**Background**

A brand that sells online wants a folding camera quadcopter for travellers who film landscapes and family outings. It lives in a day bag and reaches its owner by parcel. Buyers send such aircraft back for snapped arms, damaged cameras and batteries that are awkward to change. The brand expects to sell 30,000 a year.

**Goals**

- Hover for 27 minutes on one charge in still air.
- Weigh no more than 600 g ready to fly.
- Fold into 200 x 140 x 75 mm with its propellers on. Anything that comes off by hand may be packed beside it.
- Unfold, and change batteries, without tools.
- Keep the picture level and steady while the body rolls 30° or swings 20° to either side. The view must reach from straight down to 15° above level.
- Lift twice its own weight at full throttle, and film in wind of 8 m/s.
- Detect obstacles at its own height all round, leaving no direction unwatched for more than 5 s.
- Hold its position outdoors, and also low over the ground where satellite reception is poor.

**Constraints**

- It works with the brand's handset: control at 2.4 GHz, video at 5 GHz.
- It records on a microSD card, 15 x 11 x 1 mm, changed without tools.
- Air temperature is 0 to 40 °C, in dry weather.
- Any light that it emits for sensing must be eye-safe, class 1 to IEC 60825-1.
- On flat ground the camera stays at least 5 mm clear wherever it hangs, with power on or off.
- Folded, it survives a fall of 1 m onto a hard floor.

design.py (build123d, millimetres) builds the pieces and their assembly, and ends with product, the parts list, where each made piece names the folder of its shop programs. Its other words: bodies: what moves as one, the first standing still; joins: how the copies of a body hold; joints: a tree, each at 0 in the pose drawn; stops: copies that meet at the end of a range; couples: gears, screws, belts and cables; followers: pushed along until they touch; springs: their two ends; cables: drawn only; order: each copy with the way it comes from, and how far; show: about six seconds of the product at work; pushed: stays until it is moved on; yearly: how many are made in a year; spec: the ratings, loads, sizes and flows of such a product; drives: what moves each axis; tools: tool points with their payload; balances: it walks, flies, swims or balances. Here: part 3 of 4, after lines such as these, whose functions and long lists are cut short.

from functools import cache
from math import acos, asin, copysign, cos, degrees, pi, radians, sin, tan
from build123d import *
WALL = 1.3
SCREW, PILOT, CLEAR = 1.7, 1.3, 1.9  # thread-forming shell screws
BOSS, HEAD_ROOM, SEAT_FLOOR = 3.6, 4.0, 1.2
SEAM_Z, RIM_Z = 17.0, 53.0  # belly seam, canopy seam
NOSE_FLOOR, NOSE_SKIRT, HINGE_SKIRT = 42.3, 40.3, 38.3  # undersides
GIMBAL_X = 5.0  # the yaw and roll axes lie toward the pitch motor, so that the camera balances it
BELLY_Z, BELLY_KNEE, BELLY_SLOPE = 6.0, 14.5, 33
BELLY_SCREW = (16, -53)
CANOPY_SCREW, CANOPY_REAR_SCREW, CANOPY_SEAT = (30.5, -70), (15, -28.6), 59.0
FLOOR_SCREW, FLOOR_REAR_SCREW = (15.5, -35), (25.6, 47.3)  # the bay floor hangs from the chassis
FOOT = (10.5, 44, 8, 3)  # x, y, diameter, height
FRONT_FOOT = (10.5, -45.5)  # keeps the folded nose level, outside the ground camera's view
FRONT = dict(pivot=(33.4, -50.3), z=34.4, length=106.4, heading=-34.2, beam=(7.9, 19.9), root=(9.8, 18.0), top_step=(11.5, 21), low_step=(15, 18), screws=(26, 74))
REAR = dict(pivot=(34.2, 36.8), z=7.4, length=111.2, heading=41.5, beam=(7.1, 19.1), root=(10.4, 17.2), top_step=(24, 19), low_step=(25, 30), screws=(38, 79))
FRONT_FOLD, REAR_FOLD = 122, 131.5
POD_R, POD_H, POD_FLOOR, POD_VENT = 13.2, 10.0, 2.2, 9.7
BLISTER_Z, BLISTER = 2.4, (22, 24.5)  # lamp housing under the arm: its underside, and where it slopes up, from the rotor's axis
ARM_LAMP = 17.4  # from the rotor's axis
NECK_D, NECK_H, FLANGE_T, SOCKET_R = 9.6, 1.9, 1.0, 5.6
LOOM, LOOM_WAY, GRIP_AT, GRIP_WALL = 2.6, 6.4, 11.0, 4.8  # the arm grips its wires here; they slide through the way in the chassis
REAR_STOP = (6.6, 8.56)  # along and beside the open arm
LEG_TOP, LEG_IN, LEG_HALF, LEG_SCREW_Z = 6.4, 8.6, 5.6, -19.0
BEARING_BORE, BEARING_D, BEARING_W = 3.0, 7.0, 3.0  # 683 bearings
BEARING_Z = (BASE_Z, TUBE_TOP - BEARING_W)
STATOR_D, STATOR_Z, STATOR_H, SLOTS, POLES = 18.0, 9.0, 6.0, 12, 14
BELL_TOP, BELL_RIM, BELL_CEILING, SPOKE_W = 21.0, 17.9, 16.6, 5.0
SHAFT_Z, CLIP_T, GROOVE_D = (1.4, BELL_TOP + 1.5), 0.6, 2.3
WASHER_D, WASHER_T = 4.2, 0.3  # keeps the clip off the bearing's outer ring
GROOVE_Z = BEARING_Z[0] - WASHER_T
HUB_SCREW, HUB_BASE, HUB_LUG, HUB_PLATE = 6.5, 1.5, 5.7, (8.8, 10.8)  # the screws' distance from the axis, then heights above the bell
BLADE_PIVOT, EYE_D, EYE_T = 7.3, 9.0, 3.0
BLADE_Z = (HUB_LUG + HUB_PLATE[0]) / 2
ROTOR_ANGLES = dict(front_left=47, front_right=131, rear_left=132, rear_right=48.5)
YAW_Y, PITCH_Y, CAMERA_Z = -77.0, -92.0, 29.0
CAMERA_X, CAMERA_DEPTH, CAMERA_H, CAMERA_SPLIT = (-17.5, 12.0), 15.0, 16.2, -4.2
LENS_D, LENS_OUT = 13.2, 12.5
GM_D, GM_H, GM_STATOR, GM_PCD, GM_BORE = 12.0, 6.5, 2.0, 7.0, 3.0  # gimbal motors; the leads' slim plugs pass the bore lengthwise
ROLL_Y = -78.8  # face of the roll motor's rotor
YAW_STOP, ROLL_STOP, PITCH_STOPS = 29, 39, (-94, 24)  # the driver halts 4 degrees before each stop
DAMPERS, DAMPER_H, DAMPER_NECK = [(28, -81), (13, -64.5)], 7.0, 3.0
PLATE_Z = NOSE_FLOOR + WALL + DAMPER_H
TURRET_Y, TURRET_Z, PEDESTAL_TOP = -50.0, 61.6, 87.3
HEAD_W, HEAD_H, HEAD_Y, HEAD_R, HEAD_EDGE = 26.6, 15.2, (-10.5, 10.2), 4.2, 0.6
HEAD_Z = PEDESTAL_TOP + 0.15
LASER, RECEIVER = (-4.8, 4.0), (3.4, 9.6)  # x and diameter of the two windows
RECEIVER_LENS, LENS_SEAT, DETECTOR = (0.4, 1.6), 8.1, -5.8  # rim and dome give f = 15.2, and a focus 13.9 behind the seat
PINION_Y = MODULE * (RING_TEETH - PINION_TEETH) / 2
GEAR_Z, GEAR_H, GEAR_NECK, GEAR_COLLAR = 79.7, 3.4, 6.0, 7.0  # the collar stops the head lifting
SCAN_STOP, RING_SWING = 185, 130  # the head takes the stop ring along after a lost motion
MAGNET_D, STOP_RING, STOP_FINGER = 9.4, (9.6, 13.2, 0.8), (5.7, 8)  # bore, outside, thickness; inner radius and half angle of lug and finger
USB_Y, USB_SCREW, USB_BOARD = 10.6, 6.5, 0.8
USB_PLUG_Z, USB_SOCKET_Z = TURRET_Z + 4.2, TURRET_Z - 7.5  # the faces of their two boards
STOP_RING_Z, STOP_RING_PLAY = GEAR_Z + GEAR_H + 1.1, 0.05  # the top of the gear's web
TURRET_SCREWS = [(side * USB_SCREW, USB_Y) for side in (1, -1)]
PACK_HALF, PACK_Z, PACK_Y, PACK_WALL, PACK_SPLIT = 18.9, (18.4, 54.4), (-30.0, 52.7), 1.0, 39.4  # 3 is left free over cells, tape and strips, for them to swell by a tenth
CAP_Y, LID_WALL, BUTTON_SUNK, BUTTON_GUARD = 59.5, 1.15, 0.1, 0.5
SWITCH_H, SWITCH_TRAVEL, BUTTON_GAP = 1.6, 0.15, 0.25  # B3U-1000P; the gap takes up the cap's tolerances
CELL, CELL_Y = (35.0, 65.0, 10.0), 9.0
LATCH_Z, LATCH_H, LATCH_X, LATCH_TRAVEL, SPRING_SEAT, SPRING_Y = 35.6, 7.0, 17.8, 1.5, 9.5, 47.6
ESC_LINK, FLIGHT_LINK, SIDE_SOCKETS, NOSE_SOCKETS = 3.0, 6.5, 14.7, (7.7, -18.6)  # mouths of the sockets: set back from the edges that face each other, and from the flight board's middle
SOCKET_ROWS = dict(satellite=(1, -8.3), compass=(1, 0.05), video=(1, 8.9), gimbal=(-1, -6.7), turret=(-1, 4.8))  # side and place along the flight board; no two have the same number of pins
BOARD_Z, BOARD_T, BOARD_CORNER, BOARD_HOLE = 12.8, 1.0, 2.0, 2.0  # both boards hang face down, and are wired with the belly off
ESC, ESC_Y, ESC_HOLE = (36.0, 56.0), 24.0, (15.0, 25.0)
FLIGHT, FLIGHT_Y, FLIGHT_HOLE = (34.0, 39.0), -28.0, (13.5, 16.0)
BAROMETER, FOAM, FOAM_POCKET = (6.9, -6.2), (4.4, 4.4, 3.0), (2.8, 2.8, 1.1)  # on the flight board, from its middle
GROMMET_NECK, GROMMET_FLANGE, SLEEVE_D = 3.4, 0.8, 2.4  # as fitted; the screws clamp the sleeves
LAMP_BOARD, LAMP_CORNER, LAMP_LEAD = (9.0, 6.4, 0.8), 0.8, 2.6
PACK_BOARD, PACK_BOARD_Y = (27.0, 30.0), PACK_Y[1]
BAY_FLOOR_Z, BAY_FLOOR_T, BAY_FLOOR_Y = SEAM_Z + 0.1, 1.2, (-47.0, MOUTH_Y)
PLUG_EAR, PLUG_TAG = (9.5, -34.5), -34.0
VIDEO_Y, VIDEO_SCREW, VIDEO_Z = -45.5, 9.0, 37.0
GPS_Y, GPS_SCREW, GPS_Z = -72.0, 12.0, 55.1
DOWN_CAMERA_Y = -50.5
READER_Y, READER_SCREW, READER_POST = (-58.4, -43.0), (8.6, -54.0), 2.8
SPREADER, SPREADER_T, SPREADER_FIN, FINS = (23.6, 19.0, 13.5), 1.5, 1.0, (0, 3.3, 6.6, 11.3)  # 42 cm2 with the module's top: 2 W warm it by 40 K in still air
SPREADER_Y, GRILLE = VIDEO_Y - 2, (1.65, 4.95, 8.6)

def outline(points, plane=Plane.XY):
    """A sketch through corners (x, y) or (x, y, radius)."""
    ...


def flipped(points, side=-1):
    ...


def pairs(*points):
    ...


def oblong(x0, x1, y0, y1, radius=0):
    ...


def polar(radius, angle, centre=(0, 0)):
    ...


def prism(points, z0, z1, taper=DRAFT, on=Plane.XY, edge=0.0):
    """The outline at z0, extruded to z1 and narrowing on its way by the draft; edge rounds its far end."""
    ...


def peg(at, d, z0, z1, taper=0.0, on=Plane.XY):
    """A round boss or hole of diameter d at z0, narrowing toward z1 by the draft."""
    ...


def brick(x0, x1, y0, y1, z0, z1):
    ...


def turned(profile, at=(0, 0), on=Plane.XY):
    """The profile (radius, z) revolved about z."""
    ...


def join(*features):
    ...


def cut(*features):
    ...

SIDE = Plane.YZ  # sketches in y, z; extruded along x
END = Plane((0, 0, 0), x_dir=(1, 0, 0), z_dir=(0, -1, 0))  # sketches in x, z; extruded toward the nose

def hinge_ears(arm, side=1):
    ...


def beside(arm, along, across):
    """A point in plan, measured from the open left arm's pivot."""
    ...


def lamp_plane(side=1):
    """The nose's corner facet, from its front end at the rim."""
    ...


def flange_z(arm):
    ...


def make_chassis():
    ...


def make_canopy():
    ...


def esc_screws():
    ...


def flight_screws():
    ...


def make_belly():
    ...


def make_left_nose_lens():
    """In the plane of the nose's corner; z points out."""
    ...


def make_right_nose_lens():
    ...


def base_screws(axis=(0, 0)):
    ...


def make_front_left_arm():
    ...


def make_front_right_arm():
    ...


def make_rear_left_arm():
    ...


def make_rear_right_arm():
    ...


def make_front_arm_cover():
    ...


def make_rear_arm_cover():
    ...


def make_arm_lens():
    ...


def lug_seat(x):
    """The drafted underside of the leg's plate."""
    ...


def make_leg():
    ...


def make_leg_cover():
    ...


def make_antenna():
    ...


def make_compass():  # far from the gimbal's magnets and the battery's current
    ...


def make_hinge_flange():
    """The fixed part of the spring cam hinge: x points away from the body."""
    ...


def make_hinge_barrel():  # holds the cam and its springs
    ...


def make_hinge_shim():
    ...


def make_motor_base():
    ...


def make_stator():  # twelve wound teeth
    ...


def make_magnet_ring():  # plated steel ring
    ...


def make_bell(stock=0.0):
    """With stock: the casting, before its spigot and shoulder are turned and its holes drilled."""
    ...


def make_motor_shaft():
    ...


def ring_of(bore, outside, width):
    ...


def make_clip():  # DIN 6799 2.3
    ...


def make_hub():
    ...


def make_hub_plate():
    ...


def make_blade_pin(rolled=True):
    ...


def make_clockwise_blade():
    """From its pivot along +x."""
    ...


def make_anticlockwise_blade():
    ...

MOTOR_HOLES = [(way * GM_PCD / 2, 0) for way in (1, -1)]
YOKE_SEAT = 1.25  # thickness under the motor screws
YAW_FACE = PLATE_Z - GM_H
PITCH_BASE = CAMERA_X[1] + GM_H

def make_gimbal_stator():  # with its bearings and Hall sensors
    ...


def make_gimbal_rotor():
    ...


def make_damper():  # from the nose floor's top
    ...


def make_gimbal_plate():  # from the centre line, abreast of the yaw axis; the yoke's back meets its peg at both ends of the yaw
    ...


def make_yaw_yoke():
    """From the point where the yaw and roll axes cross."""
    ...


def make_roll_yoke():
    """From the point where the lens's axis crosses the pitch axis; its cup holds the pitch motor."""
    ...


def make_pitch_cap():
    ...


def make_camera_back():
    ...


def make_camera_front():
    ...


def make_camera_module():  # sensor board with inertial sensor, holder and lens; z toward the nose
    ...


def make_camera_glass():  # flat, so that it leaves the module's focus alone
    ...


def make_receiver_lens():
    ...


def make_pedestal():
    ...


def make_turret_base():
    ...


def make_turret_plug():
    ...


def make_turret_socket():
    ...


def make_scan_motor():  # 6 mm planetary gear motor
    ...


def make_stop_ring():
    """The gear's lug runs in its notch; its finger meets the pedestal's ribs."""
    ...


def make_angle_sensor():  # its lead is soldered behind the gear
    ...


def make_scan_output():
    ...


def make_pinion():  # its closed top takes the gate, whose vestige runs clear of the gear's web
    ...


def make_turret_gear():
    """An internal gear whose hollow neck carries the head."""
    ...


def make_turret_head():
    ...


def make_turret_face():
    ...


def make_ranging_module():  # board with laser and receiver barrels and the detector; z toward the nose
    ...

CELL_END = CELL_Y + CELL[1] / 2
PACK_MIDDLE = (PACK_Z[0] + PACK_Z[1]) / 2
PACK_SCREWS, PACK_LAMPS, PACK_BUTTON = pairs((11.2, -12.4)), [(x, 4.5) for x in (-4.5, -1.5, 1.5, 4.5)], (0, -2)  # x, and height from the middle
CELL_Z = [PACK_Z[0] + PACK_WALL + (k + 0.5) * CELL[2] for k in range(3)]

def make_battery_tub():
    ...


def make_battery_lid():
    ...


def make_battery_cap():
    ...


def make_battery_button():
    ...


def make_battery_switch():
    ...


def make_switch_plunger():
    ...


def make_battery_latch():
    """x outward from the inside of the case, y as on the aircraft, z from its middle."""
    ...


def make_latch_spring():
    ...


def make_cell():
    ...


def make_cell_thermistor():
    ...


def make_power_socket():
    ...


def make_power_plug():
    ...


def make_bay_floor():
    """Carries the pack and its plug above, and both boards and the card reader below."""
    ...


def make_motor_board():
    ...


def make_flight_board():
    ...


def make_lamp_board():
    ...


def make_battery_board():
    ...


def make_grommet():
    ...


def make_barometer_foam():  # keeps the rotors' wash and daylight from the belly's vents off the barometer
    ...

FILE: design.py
def make_card_reader():  # board and push-push microSD socket, open toward the nose
    (front, back), (x, y) = READER_Y, READER_SCREW
    with BuildPart() as reader:
        add(prism(oblong(-x - 2, x + 2, front, back, 1), 0, 0.8, 0))
        join(brick(-6.3, 6.3, front, back, 0.8, 2.4))
        cut(brick(-5.6, 5.6, front - 1, back - 0.4, 1.05, 2.15), *[peg(at, CLEAR, -1, 2) for at in pairs((x, y))])
    return reader.part


def make_video_module():  # board, shield can and the cameras' socket
    with BuildPart() as module:
        add(prism(oblong(-11.3, 11.3, -12, 10.5, 1), 0, 1, 0))
        join(prism(oblong(-11, 11, -9, 9, 1), -2, 0, 0), brick(-6.3, 6.3, -12, -8, 1, 2.6))
        cut(*[peg(at, CLEAR, -3, 2) for at in pairs((VIDEO_SCREW, 0))])
    return module.part


def spreader_section():
    """x and z of the extruded profile."""
    fins = sorted({side * x for x in FINS for side in (1, -1)})
    comb = [corner for x in fins for corner in ((x - SPREADER_FIN / 2, -SPREADER_T), (x - SPREADER_FIN / 2, -SPREADER[2]), (x + SPREADER_FIN / 2, -SPREADER[2]), (x + SPREADER_FIN / 2, -SPREADER_T))]
    return [(-SPREADER[0] / 2, 0), *comb[1:-1], (SPREADER[0] / 2, 0)]


def make_heat_spreader():
    with BuildPart() as spreader:
        extrude(outline(spreader_section(), END), amount=SPREADER[1] / 2, both=True)
        cut(*[peg(at, 2.0, -2, 1) for at in pairs((VIDEO_SCREW, VIDEO_Y - SPREADER_Y))])
    return spreader.part


def make_gimbal_driver():
    with BuildPart() as module:
        add(prism(oblong(-12.4, 12.4, -20.5, 2.6, 1.5), 0, 1, 0))
        join(brick(-3.5, 3.5, -8, -1, 1, 1.9), *[brick(x - 2, x + 2, -14.5, -10.5, 1, 1.9) for x in (-8, 0, 8)], *[brick(x - 2.7, x + 2.7, -20.4, -16.4, 1, 3.9) for x in (-9, -3, 3, 9)])
        cut(*[peg(at, CLEAR, -1, 2) for at in pairs((VIDEO_SCREW, 0))])
    return module.part


def make_satellite_module():  # ceramic patch above, receiver below
    with BuildPart() as module:
        add(prism(oblong(-GPS_SCREW - 2.2, GPS_SCREW + 2.2, -10, 10, 2), 0, 0.8, 0))
        join(prism(oblong(-9, 9, -9, 9, 1.5), 0.8, 2.8, 0), brick(-6, 6, -2, 8, -1.2, 0), peg((0, 1.5), 1.5, 2.8, 3.0))
        cut(*[peg(at, CLEAR, -1, 2) for at in pairs((GPS_SCREW, 0))])
    return module.part


def make_down_camera():
    with BuildPart() as camera:
        add(brick(-4.05, 4.05, -2.55, 2.55, 0, 3.2))
        join(peg((0, 0), 4.2, 0, -1.0))
        cut(peg((0, 0), 2.4, -1.1, -0.7, 45))
    return camera.part


def make_foot():
    with BuildPart() as foot:
        add(peg((0, 0), FOOT[2], 0, -FOOT[3], 12))
    return foot.part


@cache
def pan_screw(d, length, head_d, head_h):
    with BuildPart() as screw:
        add(turned([(0, -length), (d / 2 - 0.3, -length), (d / 2, 0.4 - length), (d / 2, 0), (head_d / 2, 0), (head_d / 2, head_h, head_h / 2), (0, head_h)]))
        cut(*[prism([(-d * 0.55, head_h + 0.1), (-d * 0.2, head_h * 0.3), (d * 0.2, head_h * 0.3), (d * 0.55, head_h + 0.1)], -0.2, 0.2, 0, on) for on in (SIDE, END)])
    return screw.part


# ---------------------------------------------------------------- places
CORNERS = dict(front_left=(FRONT, 1), front_right=(FRONT, -1), rear_left=(REAR, 1), rear_right=(REAR, -1))
CLOCKWISE = ("front_left", "rear_right")
OVER = Rot(180, 0, 0)  # a screw that is driven upward
TO_NOSE, TO_TAIL, TO_LEFT, TO_RIGHT = Rot(90, 0, 0), Rot(-90, 0, 0), Rot(0, 90, 0), Rot(0, -90, 0)  # where a piece's z points
HEADING = {name: 90 + side * (arm["heading"] - 90) for name, (arm, side) in CORNERS.items()}
ARM_AT = {name: Location((side * arm["pivot"][0], arm["pivot"][1], arm["z"]), (0, 0, HEADING[name])) for name, (arm, side) in CORNERS.items()}
ARMS = [(ARM_AT[name], arm) for name, (arm, side) in CORNERS.items()]
PODS = [at * Pos(arm["length"], 0, 0) for at, arm in ARMS]
ROTORS = [Location(tuple(pod.position), (0, 0, ROTOR_ANGLES[name])) for pod, name in zip(PODS, CORNERS)]
HUBS = [rotor * Pos(0, 0, BELL_TOP) for rotor in ROTORS]
BLADES = [hub * Rot(0, 0, turn) * Pos(BLADE_PIVOT, 0, BLADE_Z) for hub in HUBS for turn in (0, 180)]
ARM_LAMPS = [pod * Pos(-ARM_LAMP, 0, BLISTER_Z) for pod in PODS]
NOSE_LAMPS = [lamp_plane(side).location * Pos(side * 9.8, -3.4, -WALL - 1.2 - LAMP_BOARD[2]) for side in (1, -1)]
CAMERA, TURRET = Pos(0, PITCH_Y, CAMERA_Z), Pos(0, TURRET_Y, 0)
GIMBAL_MOTORS = [Pos(GIMBAL_X, YAW_Y, PLATE_Z) * OVER, Pos(GIMBAL_X, ROLL_Y + GM_H, CAMERA_Z) * TO_NOSE, CAMERA * Pos(PITCH_BASE, 0, 0) * TO_RIGHT]
ROTOR_SEATS = [YOKE_SEAT, YOKE_SEAT, 1.37]
LATCHES = [Pos(LATCH_X, 0, LATCH_Z), Pos(-LATCH_X, 0, LATCH_Z) * Rot(0, 180, 0)]
NOSE_TOP = NOSE_FLOOR + WALL
ESC_AT, FLIGHT_AT = [Pos(0, y, BOARD_Z + BOARD_T) * Rot(0, 180, 0) for y in (ESC_Y, FLIGHT_Y)]

if __name__ == "__main__":
    tapping = {length: pan_screw(SCREW, length, 3.2, 1.4) for length in (4.5, 5, 6, 8)}
    leg_screw, motor_screw, m2_screw, m16_screw = pan_screw(1.4, 4, 2.7, 1.15), pan_screw(2, 4, 4, 1.6), pan_screw(2, 5, 4, 1.6), pan_screw(1.6, 3, 3.2, 1.3)
    front_cover, rear_cover, arm_lens, lamp_board, leg, leg_cover = make_front_arm_cover(), make_rear_arm_cover(), make_arm_lens(), make_lamp_board(), make_leg(), make_leg_cover()
    flange, barrel, shim, antenna = make_hinge_flange(), make_hinge_barrel(), make_hinge_shim(), make_antenna()
    base, stator, magnet_ring, bell, shaft, clip = make_motor_base(), make_stator(), make_magnet_ring(), make_bell(), make_motor_shaft(), make_clip()
    outer_ring, inner_ring, washer = ring_of(4.4, BEARING_D, BEARING_W), ring_of(BEARING_BORE, 4.3, BEARING_W), ring_of(BEARING_BORE + 0.05, WASHER_D, WASHER_T)
    hub, hub_plate, pin, clockwise, anticlockwise = make_hub(), make_hub_plate(), make_blade_pin(), make_clockwise_blade(), make_anticlockwise_blade()
    gimbal_stator, gimbal_rotor, damper, grommet, foot = make_gimbal_stator(), make_gimbal_rotor(), make_damper(), make_grommet(), make_foot()
    cell, latch, spring, sleeve = make_cell(), make_battery_latch(), make_latch_spring(), ring_of(1.8, SLEEVE_D, BOARD_T + 2 * GROMMET_FLANGE)
    head_middle = TURRET * Pos(0, 0, HEAD_Z + HEAD_H / 2) * TO_NOSE
    assembly = Compound(children=[
        Pos(0, 0, 0) * make_chassis(),  # Chassis-1
        Pos(0, 0, 0) * make_canopy(),  # Canopy-1
        Pos(0, 0, 0) * make_belly(),  # Belly-1
        Pos(0, 0, 0) * make_bay_floor(),  # Bay floor-1
        *[Pos(*at, BAY_FLOOR_Z) * OVER * tapping[5] for at in pairs(FLOOR_SCREW)],  # Floor screw
        *[Pos(*at, SEAM_Z - BAY_FLOOR_T) * OVER * tapping[5] for at in pairs(FLOOR_REAR_SCREW)],  # Floor screw
        lamp_plane(1).location * make_left_nose_lens(),  # Left nose lens-1
        lamp_plane(-1).location * make_right_nose_lens(),  # Right nose lens-1
        *[Pos(*at, FOOT[3]) * foot for at in pairs(FOOT[:2], FRONT_FOOT)],  # Foot
        *[Pos(*at, NOSE_FLOOR) * OVER * tapping[6] for at in pairs(CANOPY_SCREW)],  # Canopy screw
        *[Pos(*at, CANOPY_SEAT - SEAT_FLOOR) * OVER * tapping[6] for at in pairs(CANOPY_REAR_SCREW)],  # Canopy screw
        *[Pos(*at, NOSE_FLOOR - SEAT_FLOOR) * OVER * tapping[5] for at in pairs(BELLY_SCREW)],  # Belly screw
        *[Pos(*at, SEAM_Z - SEAT_FLOOR) * OVER * tapping[5] for at in pairs(beside(REAR, *REAR_STOP))],  # Belly screw
        ARM_AT["front_left"] * make_front_left_arm(),  # Front left arm-1
        ARM_AT["front_right"] * make_front_right_arm(),  # Front right arm-1
        ARM_AT["rear_left"] * make_rear_left_arm(),  # Rear left arm-1
        ARM_AT["rear_right"] * make_rear_right_arm(),  # Rear right arm-1
        *[at * front_cover for at, arm in ARMS[:2]],  # Front arm cover
        *[at * rear_cover for at, arm in ARMS[2:]],  # Rear arm cover
        *[at * Pos(u, 0, arm["beam"][0] + 2.7 - SEAT_FLOOR) * OVER * tapping[5] for at, arm in ARMS for u in arm["screws"]],  # Cover screw
        *[at * arm_lens for at in ARM_LAMPS],  # Arm lens
        *[at * Pos(0, 0, 2.3 + LAMP_BOARD[2]) * Rot(0, 0, 90) * OVER * lamp_board for at in ARM_LAMPS],  # Lamp board
        *[at * lamp_board for at in NOSE_LAMPS],  # Lamp board
        *[pod * leg for pod in PODS[:2]],  # Leg
        *[pod * leg_cover for pod in PODS[:2]],  # Leg cover
        *[pod * antenna for pod in PODS[:2]],  # Antenna
        PODS[1] * make_compass(),  # Compass-1
        *[pod * Pos(LEG_IN, 0, LEG_SCREW_Z) * TO_RIGHT * leg_screw for pod in PODS[:2]],  # Leg screw
        *[Location((side * arm["pivot"][0], arm["pivot"][1], flange_z(arm)), (0, 0, 90 - 90 * side)) * flange for arm, side in CORNERS.values()],  # Hinge flange
        *[at * Pos(0, 0, arm["root"][0]) * barrel for at, arm in ARMS],  # Hinge barrel
        *[at * Pos(0, 0, arm["root"][1]) * shim for at, arm in ARMS],  # Hinge shim
        *[Pos(*at, flange_z(arm) - FLANGE_T) * OVER * tapping[5] for arm, side in CORNERS.values() for at in hinge_ears(arm, side)],  # Hinge screw
        *[pod * base for pod in PODS],  # Motor base
        *[pod * stator for pod in PODS],  # Stator
        *[pod * Pos(0, 0, z) * outer_ring for pod in PODS for z in BEARING_Z],  # Bearing outer ring
        *[pod * Pos(0, 0, z) * inner_ring for pod in PODS for z in BEARING_Z],  # Bearing inner ring
        *[pod * Pos(*at, POD_FLOOR) * OVER * motor_screw for pod in PODS[2:] for at in base_screws()],  # Motor screw
        *[pod * Pos(*at, lug_seat(at[0])) * OVER * m2_screw for pod in PODS[:2] for at in base_screws()],  # Lug screw
        *[rotor * magnet_ring for rotor in ROTORS],  # Magnet ring
        *[rotor * bell for rotor in ROTORS],  # Bell
        *[rotor * shaft for rotor in ROTORS],  # Motor shaft
        *[rotor * Pos(0, 0, GROOVE_Z) * washer for rotor in ROTORS],  # Thrust washer
        *[rotor * Pos(0, 0, GROOVE_Z - CLIP_T - 0.03) * clip for rotor in ROTORS],  # Shaft clip
        *[at * hub for at in HUBS],  # Hub
        *[at * hub_plate for at in HUBS],  # Hub plate
        *[at * Pos(0, way * HUB_SCREW, HUB_BASE) * m2_screw for at in HUBS for way in (1, -1)],  # Hub screw
        *[at * Pos(0, 0, -BLADE_Z) * pin for at in BLADES],  # Blade pin
        *[at * clockwise for at in BLADES[:2] + BLADES[6:]],  # Clockwise blade
        *[at * anticlockwise for at in BLADES[2:6]],  # Anticlockwise blade
        *[Pos(*at, NOSE_TOP) * damper for at in pairs(*DAMPERS)],  # Gimbal damper
        Pos(0, YAW_Y, PLATE_Z) * make_gimbal_plate(),  # Gimbal plate-1
        Pos(GIMBAL_X, YAW_Y, CAMERA_Z) * make_yaw_yoke(),  # Yaw yoke-1
        CAMERA * make_roll_yoke(),  # Roll yoke-1
        CAMERA * Pos(PITCH_BASE + YOKE_SEAT + 1.5, 0, 0) * TO_LEFT * make_pitch_cap(),  # Pitch cap-1
        *[at * gimbal_stator for at in GIMBAL_MOTORS],  # Gimbal stator
        *[at * gimbal_rotor for at in GIMBAL_MOTORS],  # Gimbal rotor
        *[at * Pos(*hole, -YOKE_SEAT) * OVER * m16_screw for at in GIMBAL_MOTORS for hole in MOTOR_HOLES],  # Gimbal screw
        *[at * Pos(*hole, GM_H + seat_t) * m16_screw for at, seat_t in zip(GIMBAL_MOTORS, ROTOR_SEATS) for hole in MOTOR_HOLES],  # Gimbal screw
        CAMERA * make_camera_back(),  # Camera back-1
        CAMERA * make_camera_front(),  # Camera front-1
        CAMERA * TO_NOSE * make_camera_module(),  # Camera module-1
        CAMERA * TO_NOSE * Pos(0, 0, LENS_OUT - 1.1) * make_camera_glass(),  # Camera glass-1
        TURRET * make_pedestal(),  # Pedestal-1
        TURRET * make_turret_base(),  # Turret base-1
        TURRET * make_turret_plug(),  # Turret plug-1
        TURRET * make_turret_socket(),  # Turret socket-1
        *[TURRET * Pos(*at, USB_PLUG_Z + USB_BOARD) * tapping[4.5] for at in TURRET_SCREWS],  # Turret screw
        *[TURRET * Pos(*at, USB_SOCKET_Z - USB_BOARD) * OVER * tapping[4.5] for at in TURRET_SCREWS],  # Turret screw
        TURRET * Pos(0, PINION_Y, 0) * make_scan_motor(),  # Scan motor-1
        TURRET * Pos(0, PINION_Y, 0) * make_scan_output(),  # Scan motor shaft-1
        TURRET * Pos(0, PINION_Y, 0) * make_pinion(),  # Pinion-1
        TURRET * make_turret_gear(),  # Turret gear-1
        TURRET * Pos(0, 0, STOP_RING_Z) * ring_of(GEAR_COLLAR + 0.06, MAGNET_D, 0.55),  # Ring magnet-1
        TURRET * make_stop_ring(),  # Stop ring-1
        TURRET * make_angle_sensor(),  # Angle sensor-1
        TURRET * make_turret_head(),  # Turret head-1
        TURRET * make_turret_face(),  # Turret face-1
        head_middle * make_ranging_module(),  # Ranging module-1
        head_middle * Pos(RECEIVER[0], 0, LENS_SEAT) * make_receiver_lens(),  # Receiver lens-1
        Pos(0, 0, 0) * make_battery_tub(),  # Battery tub-1
        Pos(0, 0, 0) * make_battery_lid(),  # Battery lid-1
        Pos(0, 0, 0) * make_battery_cap(),  # Battery cap-1
        *[Pos(0, CELL_Y, PACK_Z[0] + PACK_WALL + k * CELL[2]) * cell for k in range(3)],  # Cell
        Pos(0, CELL_END, CELL_Z[1]) * TO_TAIL * make_cell_thermistor(),  # Cell thermistor-1
        *[at * latch for at in LATCHES],  # Battery latch
        *[Pos(side * SPRING_SEAT, SPRING_Y, LATCH_Z) * Rot(0, side * 90, 0) * spring for side in (1, -1)],  # Latch spring
        Pos(0, PACK_BOARD_Y, PACK_MIDDLE) * TO_TAIL * Rot(0, 0, 180) * make_battery_board(),  # Battery board-1
        *[Pos(x, PACK_BOARD_Y + BOARD_T, PACK_MIDDLE + z) * TO_TAIL * tapping[4.5] for x, z in PACK_SCREWS],  # Module screw
        Pos(PACK_BUTTON[0], CAP_Y - 1.2, PACK_MIDDLE + PACK_BUTTON[1]) * TO_TAIL * make_battery_button(),  # Battery button-1
        Pos(PACK_BUTTON[0], PACK_BOARD_Y + BOARD_T, PACK_MIDDLE + PACK_BUTTON[1]) * TO_TAIL * make_battery_switch(),  # Battery switch-1
        Pos(PACK_BUTTON[0], PACK_BOARD_Y + BOARD_T, PACK_MIDDLE + PACK_BUTTON[1]) * TO_TAIL * make_switch_plunger(),  # Switch plunger-1
        Pos(0, PACK_Y[0], PACK_Z[0]) * make_power_socket(),  # Power socket-1
        Pos(0, PACK_Y[0], BAY_FLOOR_Z + BAY_FLOOR_T) * make_power_plug(),  # Power plug-1
        *[Pos(*at, BAY_FLOOR_Z + BAY_FLOOR_T + 1.2) * tapping[4.5] for at in pairs(PLUG_EAR)],  # Plug screw
        ESC_AT * make_motor_board(),  # Motor board-1
        FLIGHT_AT * make_flight_board(),  # Flight board-1
        FLIGHT_AT * Pos(*BAROMETER, BOARD_T) * make_barometer_foam(),  # Barometer foam-1
        *[Pos(*at, BOARD_Z) * grommet for at in flight_screws()],  # Grommet
        *[Pos(*at, BOARD_Z - GROMMET_FLANGE) * sleeve for at in flight_screws()],  # Grommet sleeve
        *[Pos(*at, BOARD_Z - GROMMET_FLANGE) * OVER * tapping[6] for at in flight_screws()],  # Board screw
        Pos(0, VIDEO_Y, VIDEO_Z) * make_video_module(),  # Video module-1
        Pos(0, SPREADER_Y, VIDEO_Z - 2) * make_heat_spreader(),  # Heat spreader-1
        *[Pos(*at, VIDEO_Z - 2 - SPREADER_T) * OVER * tapping[8] for at in pairs((VIDEO_SCREW, VIDEO_Y))],  # Video screw
        Pos(0, VIDEO_Y + 7, NOSE_TOP + 3) * make_gimbal_driver(),  # Gimbal driver-1
        *[Pos(*at, NOSE_TOP + 4) * tapping[4.5] for at in pairs((VIDEO_SCREW, VIDEO_Y + 7))],  # Module screw
        Pos(0, GPS_Y, GPS_Z) * make_satellite_module(),  # Satellite module-1
        *[Pos(*at, GPS_Z) * OVER * tapping[4.5] for at in pairs((GPS_SCREW, GPS_Y))],  # Module screw
        Pos(0, DOWN_CAMERA_Y, BELLY_Z + WALL) * make_down_camera(),  # Down camera-1
        Pos(0, 0, BAY_FLOOR_Z) * Rot(0, 180, 0) * make_card_reader(),  # Card reader-1
        *[Pos(*at, BAY_FLOOR_Z - 0.8) * OVER * tapping[4.5] for at in pairs(READER_SCREW)],  # Module screw
        *[Pos(*at, BOARD_Z) * OVER * tapping[4.5] for at in esc_screws()],  # Module screw
    ])


# ---------------------------------------------------------------- product
def names(piece, *numbers):
    return [f"{piece}-{n}" for n in numbers]


def point(place, x=0, y=0, z=0):
    return [round(v, 3) for v in (place * Pos(x, y, z)).position]


def made(piece, material, finish, **more):
    return {piece: dict(folder=piece.lower().replace(" ", "_"), material=material, finish=finish, **more)}


def bought(piece, name, material, finish, grams, **more):
    return {piece: dict(bought=name, material=material, finish=finish, grams=grams, **more)}

def tapped(z0, z1):
    return [{"male": False, "d": 1.6, "pitch": 0.35, "from": [*at, z0], "to": [*at, z1]} for at in MOTOR_HOLES]


GREY, BLACK = "#4e545e paint", "#1b1b1d plastic"
HINGE = "spring cam folding hinge cartridge with disc springs, 7 square x 14, 0.2 N m"
ROTOR_MOTOR = "frameless brushless outrunner motor 1806, 12N14P, 1400 rpm/V, 11.1 V, 50 W"  # in the propeller's wash; it loses 3 W in hover
GIMBAL_MOTOR = "brushless gimbal motor 1205 with hollow shaft, bearings and Hall sensors, 11.1 V, 1 W"
SCAN_MOTOR = "planetary gear motor 6 x 16.6, 136:1, 3.3 V, 0.2 W"
ANGLE_SENSOR = "off-axis magnetic angle encoder with ring magnet, 360 degrees, 3.3 V"
SWITCH = "tactile switch B3U-1000P, 12 V 50 mA"
pieces = {}
for piece in ("Chassis", "Canopy", "Belly", "Front left arm", "Front right arm", "Rear left arm", "Rear right arm", "Leg", "Pedestal", "Turret head"):
    pieces |= made(piece, "PC-ABS", GREY)
for piece in ("Front arm cover", "Rear arm cover", "Leg cover"):
    pieces |= made(piece, "PC-ABS", "#4e545e plastic")
for piece in ("Bay floor", "Gimbal plate", "Yaw yoke", "Roll yoke", "Pitch cap", "Camera back", "Camera front", "Turret base"):
    pieces |= made(piece, "PC-ABS", BLACK)
for piece in ("Battery tub", "Battery lid", "Battery cap", "Battery button"):
    pieces |= made(piece, "ABS V0", "#454a53 plastic")
for piece in ("Left nose lens", "Right nose lens", "Arm lens"):
    pieces |= made(piece, "PC", "clear")
for piece in ("Hub", "Hub plate", "Clockwise blade", "Anticlockwise blade"):
    pieces |= made(piece, "PA6-GF30", BLACK)
for piece in ("Motor board", "Flight board", "Lamp board", "Battery board"):
    pieces |= made(piece, "FR4", "white" if piece == "Lamp board" else "green")
pieces |= made("Turret face", "PC-ABS", "#303236 plastic") | made("Turret gear", "PA6", "white plastic") | made("Pinion", "acetal (POM)", "white plastic") | made("Stop ring", "acetal (POM)", "white plastic")
pieces |= made("Battery latch", "acetal (POM)", BLACK) | made("Hinge shim", "PET", BLACK) | made("Latch spring", "stainless steel 304", "stainless steel")
pieces |= made("Motor base", "aluminium 6061-T6", "aluminium") | made("Bell", "aluminium A380", "aluminium") | made("Motor shaft", "stainless steel 420", "stainless steel")
pieces |= made("Blade pin", "stainless steel 304", "stainless steel", set=True) | made("Heat spreader", "aluminium 6063-T6", "aluminium")
# The M2 and M1.6 screws are bought with a patch of thread-locker, which their names don't say
for piece, size in {"Canopy screw": "TAPPING 1.7x6", "Belly screw": "TAPPING 1.7x5", "Cover screw": "TAPPING 1.7x5", "Hinge screw": "TAPPING 1.7x5", "Turret screw": "TAPPING 1.7x4.5", "Plug screw": "TAPPING 1.7x4.5", "Floor screw": "TAPPING 1.7x5",
                    "Board screw": "TAPPING 1.7x6", "Module screw": "TAPPING 1.7x4.5", "Video screw": "TAPPING 1.7x8", "Leg screw": "TAPPING 1.4x4", "Motor screw": "ISO7045 M2x4", "Lug screw": "ISO7045 M2x5", "Hub screw": "ISO7045 M2x5",
                    "Gimbal screw": "ISO7045 M1.6x3", "Shaft clip": "DIN6799 2.3", "Foot": "FOOT 8x3"}.items():
    pieces[piece] = {"bought": size, "finish": "black rubber" if piece == "Foot" else "blackened steel"}
pieces |= {"Bearing outer ring": {"bought": "BEARING 683"}, "Bearing inner ring": {"bought": "BEARING 683"}}
pieces |= bought("Hinge flange", HINGE, "steel", "blackened steel", 2.8) | bought("Hinge barrel", HINGE, "zinc", "zinc steel", 2.2)
pieces |= bought("Thrust washer", "motor thrust washer 3 x 4.2 x 0.3", "brass", "brass", 0.02)
pieces |= bought("Stator", ROTOR_MOTOR, "copper", "copper", 8.5) | bought("Magnet ring", ROTOR_MOTOR, "steel", "aluminium", 6.5)
pieces |= bought("Gimbal stator", GIMBAL_MOTOR, "aluminium", BLACK, 2.6, threads=tapped(0, GM_STATOR)) | bought("Gimbal rotor", GIMBAL_MOTOR, "steel", BLACK, 2.2, threads=tapped(GM_H, GM_H - 2))
pieces |= bought("Scan motor", SCAN_MOTOR, "steel", "steel", 1.6) | bought("Scan motor shaft", SCAN_MOTOR, "steel", "steel", 0.06)
pieces |= bought("Angle sensor", ANGLE_SENSOR, "FR4", "green", 0.2) | bought("Ring magnet", ANGLE_SENSOR, "steel", "steel", 0.12)
pieces |= bought("Gimbal damper", "gimbal damper ball 6.4 x 7", "silicone", "black rubber", 0.2)
pieces |= bought("Grommet", "board damping grommet 4.8 x 3", "silicone", "blue rubber", 0.05) | bought("Grommet sleeve", "brass spacer sleeve 1.8 x 2.4 x 2.6", "brass", "brass", 0.04)
pieces |= bought("Camera module", "4K camera module, 110 degree lens, with inertial sensor, 3.3 V 0.5 W", "FR4", BLACK, 4) | bought("Camera glass", "flat coated cover glass 10.4 x 0.7", "glass", "clear", 0.2)
pieces |= bought("Ranging module", "laser time-of-flight ranging module, class 1, 3.3 V 0.3 W", "FR4", "#77797d plastic", 3) | bought("Receiver lens", "plano-convex glass lens 9.5, f 15", "glass", "clear", 0.2)
pieces |= bought("Cell", "lithium polymer pouch cell 103565, 3.7 V 3000 mAh", "aluminium", "aluminium", 56)
pieces |= bought("Power socket", "battery blade socket, 4 way, 20 A", "PA6", BLACK, 1.5) | bought("Power plug", "battery blade plug, 4 way, 20 A", "PA6", BLACK, 2)
pieces |= bought("Turret plug", "upright USB Type-C plug on its board, 5 V 1.5 A", "steel", "steel", 0.7) | bought("Turret socket", "upright USB Type-C socket on its board, 5 V 1.5 A", "steel", "steel", 0.7)
pieces |= bought("Video module", "5 GHz video and 2.4 GHz control radio module, 5 V 2 W", "FR4", "steel", 5.5)
pieces |= bought("Card reader", "push-push microSD socket board with ribbon lead, 3.3 V 0.1 W", "FR4", "steel", 0.8)
pieces |= bought("Gimbal driver", "three-axis gimbal driver module with Hall and inertial sensor inputs, 11.1 V 0.5 W", "FR4", "green", 3.5)
pieces |= bought("Satellite module", "GPS module with 18 mm ceramic patch, 3.3 V 0.1 W", "FR4", "#c9b08a plastic", 7) | bought("Compass", "three-axis compass board 5.4 x 9, 3.3 V 0.01 W", "FR4", "green", 0.1)
pieces |= bought("Barometer foam", "self-adhesive open-cell barometer foam 4.4 x 4.4 x 3", "foam", "black rubber", 0.002)
pieces |= bought("Cell thermistor", "NTC thermistor bead 10k with leads", "PA6", BLACK, 0.02)
pieces |= bought("Battery switch", SWITCH, "PA6", BLACK, 0.03) | bought("Switch plunger", SWITCH, "PA6", BLACK, 0.01)
pieces |= bought("Antenna", "printed dipole antenna 2.4 and 5 GHz, 6 x 14", "FR4", BLACK, 0.15)
pieces |= bought("Down camera", "optical flow camera module 720p, 3.3 V 0.1 W", "FR4", BLACK, 0.6)

UP, DOWN, AFT, AHEAD = [0, 0, 1], [0, 0, -1], [0, 1, 0], [0, -1, 0]
BLADE_NAMES = names("Clockwise blade", 1, 2) + names("Anticlockwise blade", 1, 2, 3, 4) + names("Clockwise blade", 3, 4)
BLADE_SWING = (-110, 105.8)  # of a clockwise blade, until it meets the hub
LABELS = [name.replace("_", " ") for name in CORNERS]
bodies, joins, joints, stops, drives, order = {"frame": ["Chassis-1"]}, [], [], [], [], []


def put(copies, way=None, travel=20, **more):
    return {"put": [copies] if isinstance(copies, str) else copies, **({"from": way, "travel": travel} if way else {}), **more}


def tucked(k):
    """Joint values that lay both blades of a rotor back along its arm."""
    name = list(CORNERS)[k]
    turn = (HEADING[name] + 90 - ROTOR_ANGLES[name] + 90) % 180 - 90
    way = 1 if cos(radians(ROTOR_ANGLES[name] + turn - HEADING[name] - 90)) > 0 else -1
    return {f"{LABELS[k]} rotor": round(turn, 1), f"{LABELS[k]} blade 1": 91 * way, f"{LABELS[k]} blade 2": -91 * way}


FOLDED = [FRONT_FOLD, -FRONT_FOLD, -REAR_FOLD, REAR_FOLD]
for k, (name, (arm, side)) in enumerate(CORNERS.items()):
    n, label, front = k + 1, LABELS[k], arm is FRONT
    two = (2 * n - 1, 2 * n)
    motor_screws = names("Lug screw" if front else "Motor screw", *[3 * (k % 2) + m for m in (1, 2, 3)])
    link, cover = f"{label.capitalize()} arm-1", f"Front arm cover-{n}" if front else f"Rear arm cover-{n - 2}"
    outward = [round(v, 4) for v in (*polar(1, HEADING[name]), 0)]
    inward = [-v for v in outward]
    legs = [f"Leg-{n}", f"Leg cover-{n}", f"Antenna-{n}", f"Leg screw-{n}"] if front else []
    aerial = legs[2:3] + (["Compass-1"] if name == "front_right" else [])
    if front:
        joins += [[part, f"Leg cover-{n}", "glue"] for part in aerial]
        order += [{"group": f"{label} aerial", "steps": [put(f"Leg cover-{n}"), put(aerial, outward)]}]
    bodies[f"{label} arm"] = [link, cover, *names("Cover screw", *two), *motor_screws, *names("Bearing outer ring", *two), *legs, *aerial[1:],
                              *[f"{piece}-{n}" for piece in ("Arm lens", "Lamp board", "Hinge barrel", "Hinge shim", "Motor base", "Stator")]]
    bodies[f"{label} rotor"] = [*[f"{piece}-{n}" for piece in ("Magnet ring", "Bell", "Motor shaft", "Thrust washer", "Shaft clip", "Hub", "Hub plate")], *names("Bearing inner ring", *two), *names("Hub screw", *two), *names("Blade pin", *two)]
    joins += [[f"Arm lens-{n}", cover, "glue"], [f"Lamp board-{n}", f"Arm lens-{n}", "glue"], [f"Stator-{n}", f"Motor base-{n}", "glue"], [f"Magnet ring-{n}", f"Bell-{n}", "glue"], [f"Motor shaft-{n}", f"Bell-{n}", "press"]]
    joins += [[f"Bearing outer ring-{m}", f"Motor base-{n}", how] for m, how in zip(two, ("press", "glue"))] + [[f"Blade pin-{m}", f"Hub-{n}", "stake"] for m in two]
    joins += [[f"Bearing inner ring-{m}", f"Motor shaft-{n}", "press"] for m in two]  # a light fit, one ring at a time, each on a hollow anvil
    first = tucked(k) | ({**tucked(k + 2), f"{LABELS[k + 2]} fold": FOLDED[k + 2]} if front else {})
    joints += [{"name": f"{label} fold", "type": "hinge", "on": "frame", "moves": f"{label} arm", "at": point(ARM_AT[name], z=arm["root"][0] + 2), "axis": UP, "range": sorted([0, FOLDED[k]]),
                "after": first, "holds_by": [f"Hinge flange-{n}", f"Hinge barrel-{n}"], "lifted": front},
               {"name": f"{label} rotor", "type": "hinge", "on": f"{label} arm", "moves": f"{label} rotor", "at": point(PODS[k], z=STATOR_Z), "axis": UP}]
    stops += [{"joint": f"{label} fold", "at": end, "between": [link, "Chassis-1"]} for end in (0, FOLDED[k])]
    drives += [{"joint": f"{label} rotor", "by": [f"Stator-{n}", f"Magnet ring-{n}"], "rated": 0.03, "peak": 0.05, "speed": 48000, "brake": False}]
    for j, m in enumerate(two):
        swing = sorted(end * (1 if name in CLOCKWISE else -1) for end in BLADE_SWING)
        bodies[f"{label} blade {j + 1}"] = [BLADE_NAMES[m - 1]]
        joints += [{"name": f"{label} blade {j + 1}", "type": "hinge", "on": f"{label} rotor", "moves": f"{label} blade {j + 1}", "at": point(BLADES[m - 1]), "axis": UP, "range": swing, "holds_by": "load"}]
        stops += [{"joint": f"{label} blade {j + 1}", "at": end, "between": [BLADE_NAMES[m - 1], f"Hub-{n}"]} for end in swing]
    bearing = lambda m: [f"Bearing outer ring-{m}", f"Bearing inner ring-{m}"]
    order += [
        {"group": f"{label} bell", "steps": [put(f"Bell-{n}"), put(f"Motor shaft-{n}", DOWN), put(bearing(two[1]), DOWN, 30), put(f"Magnet ring-{n}", DOWN)]},
        {"group": f"{label} motor", "steps": [put(f"Motor base-{n}"), put(bearing(two[0]), DOWN), put(f"Stator-{n}", UP), put(f"@{label} bell", UP, 30),
                                              put(f"Thrust washer-{n}", DOWN), put(f"Shaft clip-{n}", [round(-v, 4) for v in (*polar(1, ROTOR_ANGLES[name]), 0)], 15)]},
        {"group": f"{label} cover", "steps": [put(cover), put(f"Arm lens-{n}", UP), put(f"Lamp board-{n}", UP)]},
        {"group": f"{label} arm", "steps": [put(link), put(f"@{label} motor", UP, 30), *[put(part, DOWN) for part in legs[:1]], put(motor_screws, DOWN, 40), *[put(part, inward) for part in (f"@{label} aerial", f"Leg screw-{n}") if front],
                                            put(f"@{label} cover", DOWN), put(names("Cover screw", *two), DOWN), put(f"Hinge shim-{n}", UP)]},
        {"group": f"{label} propeller", "steps": [put(f"Hub-{n}"), put([BLADE_NAMES[m - 1] for m in two], UP), put(f"Hub plate-{n}", UP), put(names("Blade pin", *two), UP)]}]

bodies |= {"gimbal yaw": ["Yaw yoke-1", "Gimbal rotor-1", "Gimbal stator-2", *names("Gimbal screw", 3, 4, 7, 8)],
           "gimbal roll": ["Roll yoke-1", "Pitch cap-1", "Gimbal rotor-2", "Gimbal stator-3", *names("Gimbal screw", 5, 6, 9, 10)],
           "camera": ["Camera back-1", "Camera front-1", "Camera module-1", "Camera glass-1", "Gimbal rotor-3", *names("Gimbal screw", 11, 12)],
           "turret": ["Pedestal-1", "Turret base-1", "Turret plug-1", *names("Turret screw", 1, 2), "Scan motor-1", "Angle sensor-1"],
           "turret head": ["Turret gear-1", "Ring magnet-1", "Turret head-1", "Turret face-1", "Ranging module-1", "Receiver lens-1"], "pinion": ["Pinion-1", "Scan motor shaft-1"], "stop ring": ["Stop ring-1"],
           "battery": ["Battery tub-1", "Battery lid-1", "Battery cap-1", "Battery board-1", "Battery switch-1", "Power socket-1", *names("Cell", 1, 2, 3), "Cell thermistor-1", *names("Module screw", 1, 2), *names("Latch spring", 1, 2)],
           "left latch": ["Battery latch-1"], "right latch": ["Battery latch-2"], "button": ["Battery button-1"], "plunger": ["Switch plunger-1"]}
joints += [{"name": "gimbal yaw", "type": "hinge", "on": "frame", "moves": "gimbal yaw", "at": [GIMBAL_X, YAW_Y, YAW_FACE + 2], "axis": UP, "range": [-YAW_STOP, YAW_STOP]},
           {"name": "gimbal roll", "type": "hinge", "on": "gimbal yaw", "moves": "gimbal roll", "at": [GIMBAL_X, ROLL_Y + 2, CAMERA_Z], "axis": AHEAD, "range": [-ROLL_STOP, ROLL_STOP]},
           {"name": "gimbal pitch", "type": "hinge", "on": "gimbal roll", "moves": "camera", "at": [CAMERA_X[1] + 2, PITCH_Y, CAMERA_Z], "axis": [-1, 0, 0], "range": list(PITCH_STOPS)},
           # The socket's own latch springs hold the turret, with 8 to 20 N
           {"name": "turret plug", "type": "slide", "on": "frame", "moves": "turret", "at": [0, TURRET_Y + USB_Y, TURRET_Z - 3], "axis": UP, "range": [0, 12], "comes_out": True},
           {"name": "turret scan", "type": "hinge", "on": "turret", "moves": "turret head", "at": [0, TURRET_Y, PEDESTAL_TOP - 0.6], "axis": UP, "range": [-SCAN_STOP, SCAN_STOP]},
           {"name": "stop ring", "type": "hinge", "on": "turret", "moves": "stop ring", "at": [0, TURRET_Y, STOP_RING_Z + 0.3], "axis": UP, "range": [-RING_SWING, RING_SWING]},
           {"name": "scan pinion", "type": "hinge", "on": "turret", "moves": "pinion", "at": [0, TURRET_Y + PINION_Y, GEAR_Z - 1], "axis": UP},
           {"name": "battery", "type": "slide", "on": "frame", "moves": "battery", "at": [0, CELL_Y, PACK_MIDDLE], "axis": AFT, "range": [0, 92], "comes_out": True,
            "after": {"left latch": LATCH_TRAVEL, "right latch": LATCH_TRAVEL}, "holds_by": ["Battery latch-1", "Chassis-1"]}]
springs = []
for n, (label, side) in enumerate((("left latch", 1), ("right latch", -1)), 1):
    joints += [{"name": label, "type": "slide", "on": "battery", "moves": label, "at": [side * (LATCH_X + 1), CAP_Y - 4.3, LATCH_Z], "axis": [-side, 0, 0], "range": [0, LATCH_TRAVEL]}]
    stops += [{"joint": label, "at": end, "between": [f"Battery latch-{n}", stop]} for end, stop in ((0, "Battery tub-1"), (LATCH_TRAVEL, "Battery cap-1"))]
    springs += [{"copy": f"Latch spring-{n}", "from": ["battery", [side * SPRING_SEAT, SPRING_Y, LATCH_Z]], "to": [label, [side * (LATCH_X - 1.2), SPRING_Y, LATCH_Z]]}]
joints += [{"name": "power button", "type": "slide", "on": "battery", "moves": "button", "at": [PACK_BUTTON[0], CAP_Y - 0.6, PACK_MIDDLE + PACK_BUTTON[1]], "axis": AHEAD, "range": [0, BUTTON_GAP + SWITCH_TRAVEL]},
           {"name": "switch", "type": "slide", "on": "battery", "moves": "plunger", "at": [PACK_BUTTON[0], PACK_BOARD_Y + BOARD_T + 1, PACK_MIDDLE + PACK_BUTTON[1]], "axis": AHEAD, "range": [0, SWITCH_TRAVEL]}]
stops += [{"joint": "power button", "at": 0, "between": ["Battery button-1", "Battery cap-1"]}, {"joint": "switch", "at": SWITCH_TRAVEL, "between": ["Switch plunger-1", "Battery switch-1"]}]
stops += [{"joint": "battery", "at": 0, "between": ["Power socket-1", "Power plug-1"]}, {"joint": "turret plug", "at": 0, "between": ["Pedestal-1", "Canopy-1"]}]
for joint, ends, pair in (("gimbal yaw", (-YAW_STOP, YAW_STOP), ["Yaw yoke-1", "Gimbal plate-1"]), ("gimbal roll", (-ROLL_STOP, ROLL_STOP), ["Roll yoke-1", "Yaw yoke-1"]),
                          ("gimbal pitch", PITCH_STOPS, ["Camera back-1", "Roll yoke-1"]), ("turret scan", (-SCAN_STOP, SCAN_STOP), ["Stop ring-1", "Pedestal-1"])):
    stops += [{"joint": joint, "at": end, "between": pair} for end in ends]
drives += [{"joint": f"gimbal {axis}", "by": [f"Gimbal stator-{n}", f"Gimbal rotor-{n}"], "rated": 0.005, "peak": 0.01, "speed": 120, "brake": False} for n, axis in enumerate(("yaw", "roll", "pitch"), 1)]
drives += [{"joint": "turret scan", "by": ["Scan motor-1", "Scan motor shaft-1"], "rated": 0.008, "peak": 0.025, "speed": 180, "brake": False}]
joins += [[a, b, "glue"] for a, b in [("Left nose lens-1", "Chassis-1"), ("Right nose lens-1", "Chassis-1"), ("Lamp board-5", "Left nose lens-1"), ("Lamp board-6", "Right nose lens-1"), ("Foot-1", "Belly-1"), ("Foot-2", "Belly-1"), ("Foot-3", "Belly-1"), ("Foot-4", "Belly-1"),
                                      ("Down camera-1", "Belly-1"), ("Pitch cap-1", "Roll yoke-1"), ("Camera front-1", "Camera back-1"), ("Camera module-1", "Camera front-1"), ("Camera glass-1", "Camera front-1"),
                                      ("Turret base-1", "Pedestal-1"), ("Scan motor-1", "Turret base-1"), ("Angle sensor-1", "Pedestal-1"), ("Ring magnet-1", "Turret gear-1"), ("Turret face-1", "Turret head-1"), ("Ranging module-1", "Turret face-1"),
                                      ("Receiver lens-1", "Ranging module-1"), ("Cell-1", "Battery tub-1"), ("Cell-2", "Cell-1"), ("Cell-3", "Cell-2"), ("Cell thermistor-1", "Cell-2"), ("Power socket-1", "Battery tub-1"),
                                      ("Barometer foam-1", "Flight board-1")]]
joins += [["Pinion-1", "Scan motor shaft-1", "press"], ["Battery switch-1", "Battery board-1", "solder"],
          ["Battery lid-1", "Battery tub-1", "weld"], ["Battery cap-1", "Battery tub-1", "weld"], ["Battery cap-1", "Battery lid-1", "weld"]]

LEFT, RIGHT = [1, 0, 0], [-1, 0, 0]
gimbal_motor = lambda n: [f"Gimbal stator-{n}", f"Gimbal rotor-{n}"]
order += [
    {"group": "camera face", "steps": [put("Camera front-1"), put("Camera module-1", AFT), put("Camera glass-1", AHEAD)]},
    {"group": "camera", "steps": [put("Camera back-1"), put(gimbal_motor(3), LEFT), put(names("Gimbal screw", 11, 12), RIGHT, 35), put("@camera face", AHEAD)]},
    {"group": "roll unit", "steps": [put("Roll yoke-1"), put(gimbal_motor(2), AFT), put(names("Gimbal screw", 9, 10), AHEAD), put("@camera", RIGHT, 40), put(names("Gimbal screw", 5, 6), LEFT), put("Pitch cap-1", LEFT)]},
    {"group": "gimbal", "steps": [put("Gimbal plate-1"), put(gimbal_motor(1), DOWN), put(names("Gimbal screw", 1, 2), UP), put("Yaw yoke-1", DOWN), put(names("Gimbal screw", 7, 8), DOWN, 30),
                                  put("@roll unit", AHEAD, 45), put(names("Gimbal screw", 3, 4), AFT, 15)]},
    {"group": "scan drive", "steps": [put("Turret base-1"), put("Turret plug-1", UP), put(names("Turret screw", 1, 2), UP), put(["Scan motor-1", "Scan motor shaft-1"], UP), put("Pinion-1", UP)]},
    {"group": "scan gear", "steps": [put("Turret gear-1"), put("Stop ring-1", UP), put(["Ring magnet-1", "Angle sensor-1"], UP)]},
    {"group": "turret face", "steps": [put("Turret face-1"), put("Ranging module-1", AFT), put("Receiver lens-1", AHEAD)]},
    {"group": "turret", "steps": [put("Pedestal-1"), put("@scan gear", DOWN, 35), put("Turret head-1", AFT, 30), put("@turret face", AHEAD), put("@scan drive", DOWN, 30)]},
    {"group": "canopy", "steps": [put("Canopy-1"), put("Turret socket-1", DOWN), put(names("Turret screw", 3, 4), DOWN), put("Satellite module-1", DOWN), put(names("Module screw", 5, 6), DOWN)]},
    {"group": "left lamp", "steps": [put("Left nose lens-1"), put("Lamp board-5", [round(-v, 4) for v in lamp_plane(1).z_dir])]},
    {"group": "right lamp", "steps": [put("Right nose lens-1"), put("Lamp board-6", [round(-v, 4) for v in lamp_plane(-1).z_dir])]},
    {"group": "flight board", "steps": [put("Flight board-1"), put(names("Grommet", 1, 2, 3, 4), UP), put(names("Grommet sleeve", 1, 2, 3, 4), UP), put("Barometer foam-1", DOWN)]},
    {"group": "bay floor", "steps": [put("Bay floor-1"), put("Power plug-1", UP), put(names("Plug screw", 1, 2), UP), put("Card reader-1", DOWN), put(names("Module screw", 7, 8), DOWN),
                                     put("Motor board-1", DOWN), put(names("Module screw", 9, 10, 11, 12), DOWN)]},
    {"group": "belly", "steps": [put("Belly-1"), put("Down camera-1", UP, 45), put(names("Foot", 1, 2, 3, 4), DOWN)]},
    {"group": "battery board", "steps": [put("Battery board-1"), put(["Battery switch-1", "Switch plunger-1"], AFT)]},
    {"group": "battery cap", "steps": [put("Battery cap-1"), put("Battery button-1", AHEAD)]},
    *[{"group": f"latch {n}", "steps": [put(f"Battery latch-{n}"), put(f"Latch spring-{n}", way)]} for n, way in ((1, RIGHT), (2, LEFT))],
    {"group": "battery", "steps": [put("Battery tub-1"), put("Power socket-1", DOWN), *[put(f"Cell-{n}", UP, 30) for n in (1, 2, 3)], put("Cell thermistor-1", AFT), put("@latch 1", UP), put("@latch 2", UP),
                                   put("@battery board", AFT), put(names("Module screw", 1, 2), AFT), put("Battery lid-1", UP), put("@battery cap", AFT)]}]
steps = [put("Chassis-1")]
for k, label in enumerate(LABELS):
    steps += [put(f"@{label} arm", UP if k < 2 else DOWN, 30), put([f"Hinge flange-{k + 1}", f"Hinge barrel-{k + 1}"], DOWN), put(names("Hinge screw", 2 * k + 1, 2 * k + 2), DOWN)]
steps += [put(names("Gimbal damper", 1, 2, 3, 4), UP), put("@gimbal", path=[[0, 0, 3], [-2.5, 0.8, 0], [0, 0, 42]]),
          put("Gimbal driver-1", UP), put(names("Module screw", 3, 4), UP), put("@left lamp", [round(v, 4) for v in lamp_plane(1).y_dir]), put("@right lamp", [round(v, 4) for v in lamp_plane(-1).y_dir]),
          put("@canopy", UP, 30), put(names("Canopy screw", 1, 2, 3, 4), DOWN, 45), put("Video module-1", DOWN, 30), put("Heat spreader-1", DOWN, 30), put(names("Video screw", 1, 2), DOWN, 30),
          put("@bay floor", DOWN, 30), put(names("Floor screw", 1, 2, 3, 4), DOWN), put("@flight board", DOWN), put(names("Board screw", 1, 2, 3, 4), DOWN)]
# Every pad and socket now lies open from below: the arms' wires are soldered, the leads plugged in and the aircraft tested before the belly closes it
steps += [put("@belly", DOWN, 45), put(names("Belly screw", 1, 2, 3, 4), DOWN, 45)]
for k, label in enumerate(LABELS):
    steps += [put(f"@{label} propeller", UP), put(names("Hub screw", 2 * k + 1, 2 * k + 2), UP)]
order += [{"group": "aircraft", "steps": [*steps, put("@turret", UP)]}, put("@battery"), put("@aircraft", AHEAD, 95, aside={"Battery latch-1": [-LATCH_TRAVEL, 0, 0], "Battery latch-2": [LATCH_TRAVEL, 0, 0]})]


def lead(d, finish, *runs):
    """A cable through runs of (body, points)."""
    spots = [(body, Vector(at)) for body, points in runs for at in points]
    ways = [((b[1] - p[1]).normalized() if b is not p else Vector()) + ((p[1] - a[1]).normalized() if a is not p else Vector()) for a, p, b in zip(spots[:1] + spots, spots, spots[1:] + spots[-1:])]
    return {"d": d, "finish": finish, "through": [[body, [round(v, 2) for v in at], [round(v, 3) for v in way.normalized()]] for (body, at), way in zip(spots, ways)]}


def cores(d, colours, *runs, fan=None, flat=()):
    """Wires side by side round one way; fan: the step from pad to pad at the far end; flat: the points at which they lie in a row, in the same order."""
    centre, wires = lead(d, None, *runs)["through"], []
    radius = 0.52 * d / sin(pi / len(colours))
    for k, colour in enumerate(colours):
        across, spots = Vector(0.3, 0.2, 1), []
        for body, at, way in centre:
            way = Vector(way)
            across = (across - way * across.dot(way)).normalized()
            u, v = polar(radius, 360 * k / len(colours))
            spots.append((body, [Vector(at) + across * u + way.cross(across) * v]))
        for n in (*flat, -1) if fan else ():
            step = Vector(fan) if n == -1 else Vector(fan).normalized() * d * 1.4
            spots[n] = centre[n][0], [Vector(centre[n][1]) + step * (k - (len(colours) - 1) / 2)]
        wires.append(lead(d, f"{colour} rubber", *spots))
    return wires


def along_arm(k, lift, pod_end, aside=0.0):
    """From the pod along the wire channel, through the grip and round the hinge socket, from which it unwinds as the arm folds."""
    at, arm = ARMS[k]
    length, low, root, hand = arm["length"], arm["beam"][0], arm["root"][0], 1 if k in (0, 3) else -1
    (near, far), lane, wrap = arm["screws"], GRIP_WALL + 0.05 - LOOM / 2 + aside, SOCKET_R + LOOM / 2 + 0.15 + aside
    way = [(length + u, v, z) for u, v, z in pod_end] + [(length - 25, 2.3 + aside, low + 3.6 + lift), *[(u, v + aside, low + 4.8 + lift) for u, v in ((far, 3.1), (far - 9, 2.7), (near + 9, 2.7), (near, 3.1))]]
    way += [(max(arm["low_step"][0] - 2, GRIP_AT + 4), lane - 0.3, root + 2.6 + lift), (GRIP_AT, lane, root + 2.45 + lift), (8, lane + 0.15, root + 2.2 + lift), (*polar(wrap - 0.1, 39), root + 1.8 + lift)]
    way += [(*polar(wrap, angle), root + 1.6 + lift) for angle in (65, 92, 120, 150, 180)]
    return f"{LABELS[k]} arm", [point(at, u, hand * v, z) for u, v, z in way]


def plugged(name):
    """The last stretch of a lead, down past the flight board's edge and into its socket there."""
    side, y = SOCKET_ROWS[name]
    return flipped([(18.3, FLIGHT_Y + y - 5, BOARD_Z - 1.9), (17.2, FLIGHT_Y + y - 1, BOARD_Z - 1.6), (SIDE_SOCKETS, FLIGHT_Y + y, BOARD_Z - 1.5)], -side)


# Rails: 11.1 V, 16 A peak, from the cells through the battery board's 20 A fuse and protection switches to the blade plug, and by two 18 AWG wires to the motor board.
#   The pack is charged through the same blades; its button wakes the cell monitor from the first cell, and a thermistor lies on the middle one.
#   11.1 V, 0.75 A, through a resettable fuse on the motor board: gimbal driver. 5 V, 1.5 A, from the motor board's converter: lamps, video module, flight board.
#   3.3 V, 0.15 A, from the flight board's first regulator: processor, sensors, satellite module, compass. 3.3 V, 0.2 A, from its second, which limits a short: turret.
# Rotor motors: a sensorless controller, a MOSFET bridge and a shunt with its amplifier each on the motor board; it limits them to 4 A from the battery and 7.3 A in a phase. Three phases in the arm's bundle; no brakes, no encoders.
# Gimbal motors, their Hall sensors and the camera's inertial sensor: the gimbal driver (0.3 A), fine wires through the hollow shafts; it takes set points and attitude from the flight board's second I2C bus.
# Compass: the same bus, by a lead from the right leg. Cameras and card reader: the video module.
# Scan motor, angle encoder and ranging module: the flight board's bridge, analogue input and serial port, through the turret's plug.
# Stop: handset command, stall detection, battery button.
# Folding unwinds 16 of each arm's wires from its socket; they slide in through the chassis, into a free loop beside the heat spreader or under the motor board.
cables, PAIR, PHASES = [], ("red", "black"), ("black",) * 3
LEAD, WITH_HALL = ("red", "black", "white"), (*PHASES, "white")  # supply, return and the signal cores; a gimbal motor's phases and its Hall lead
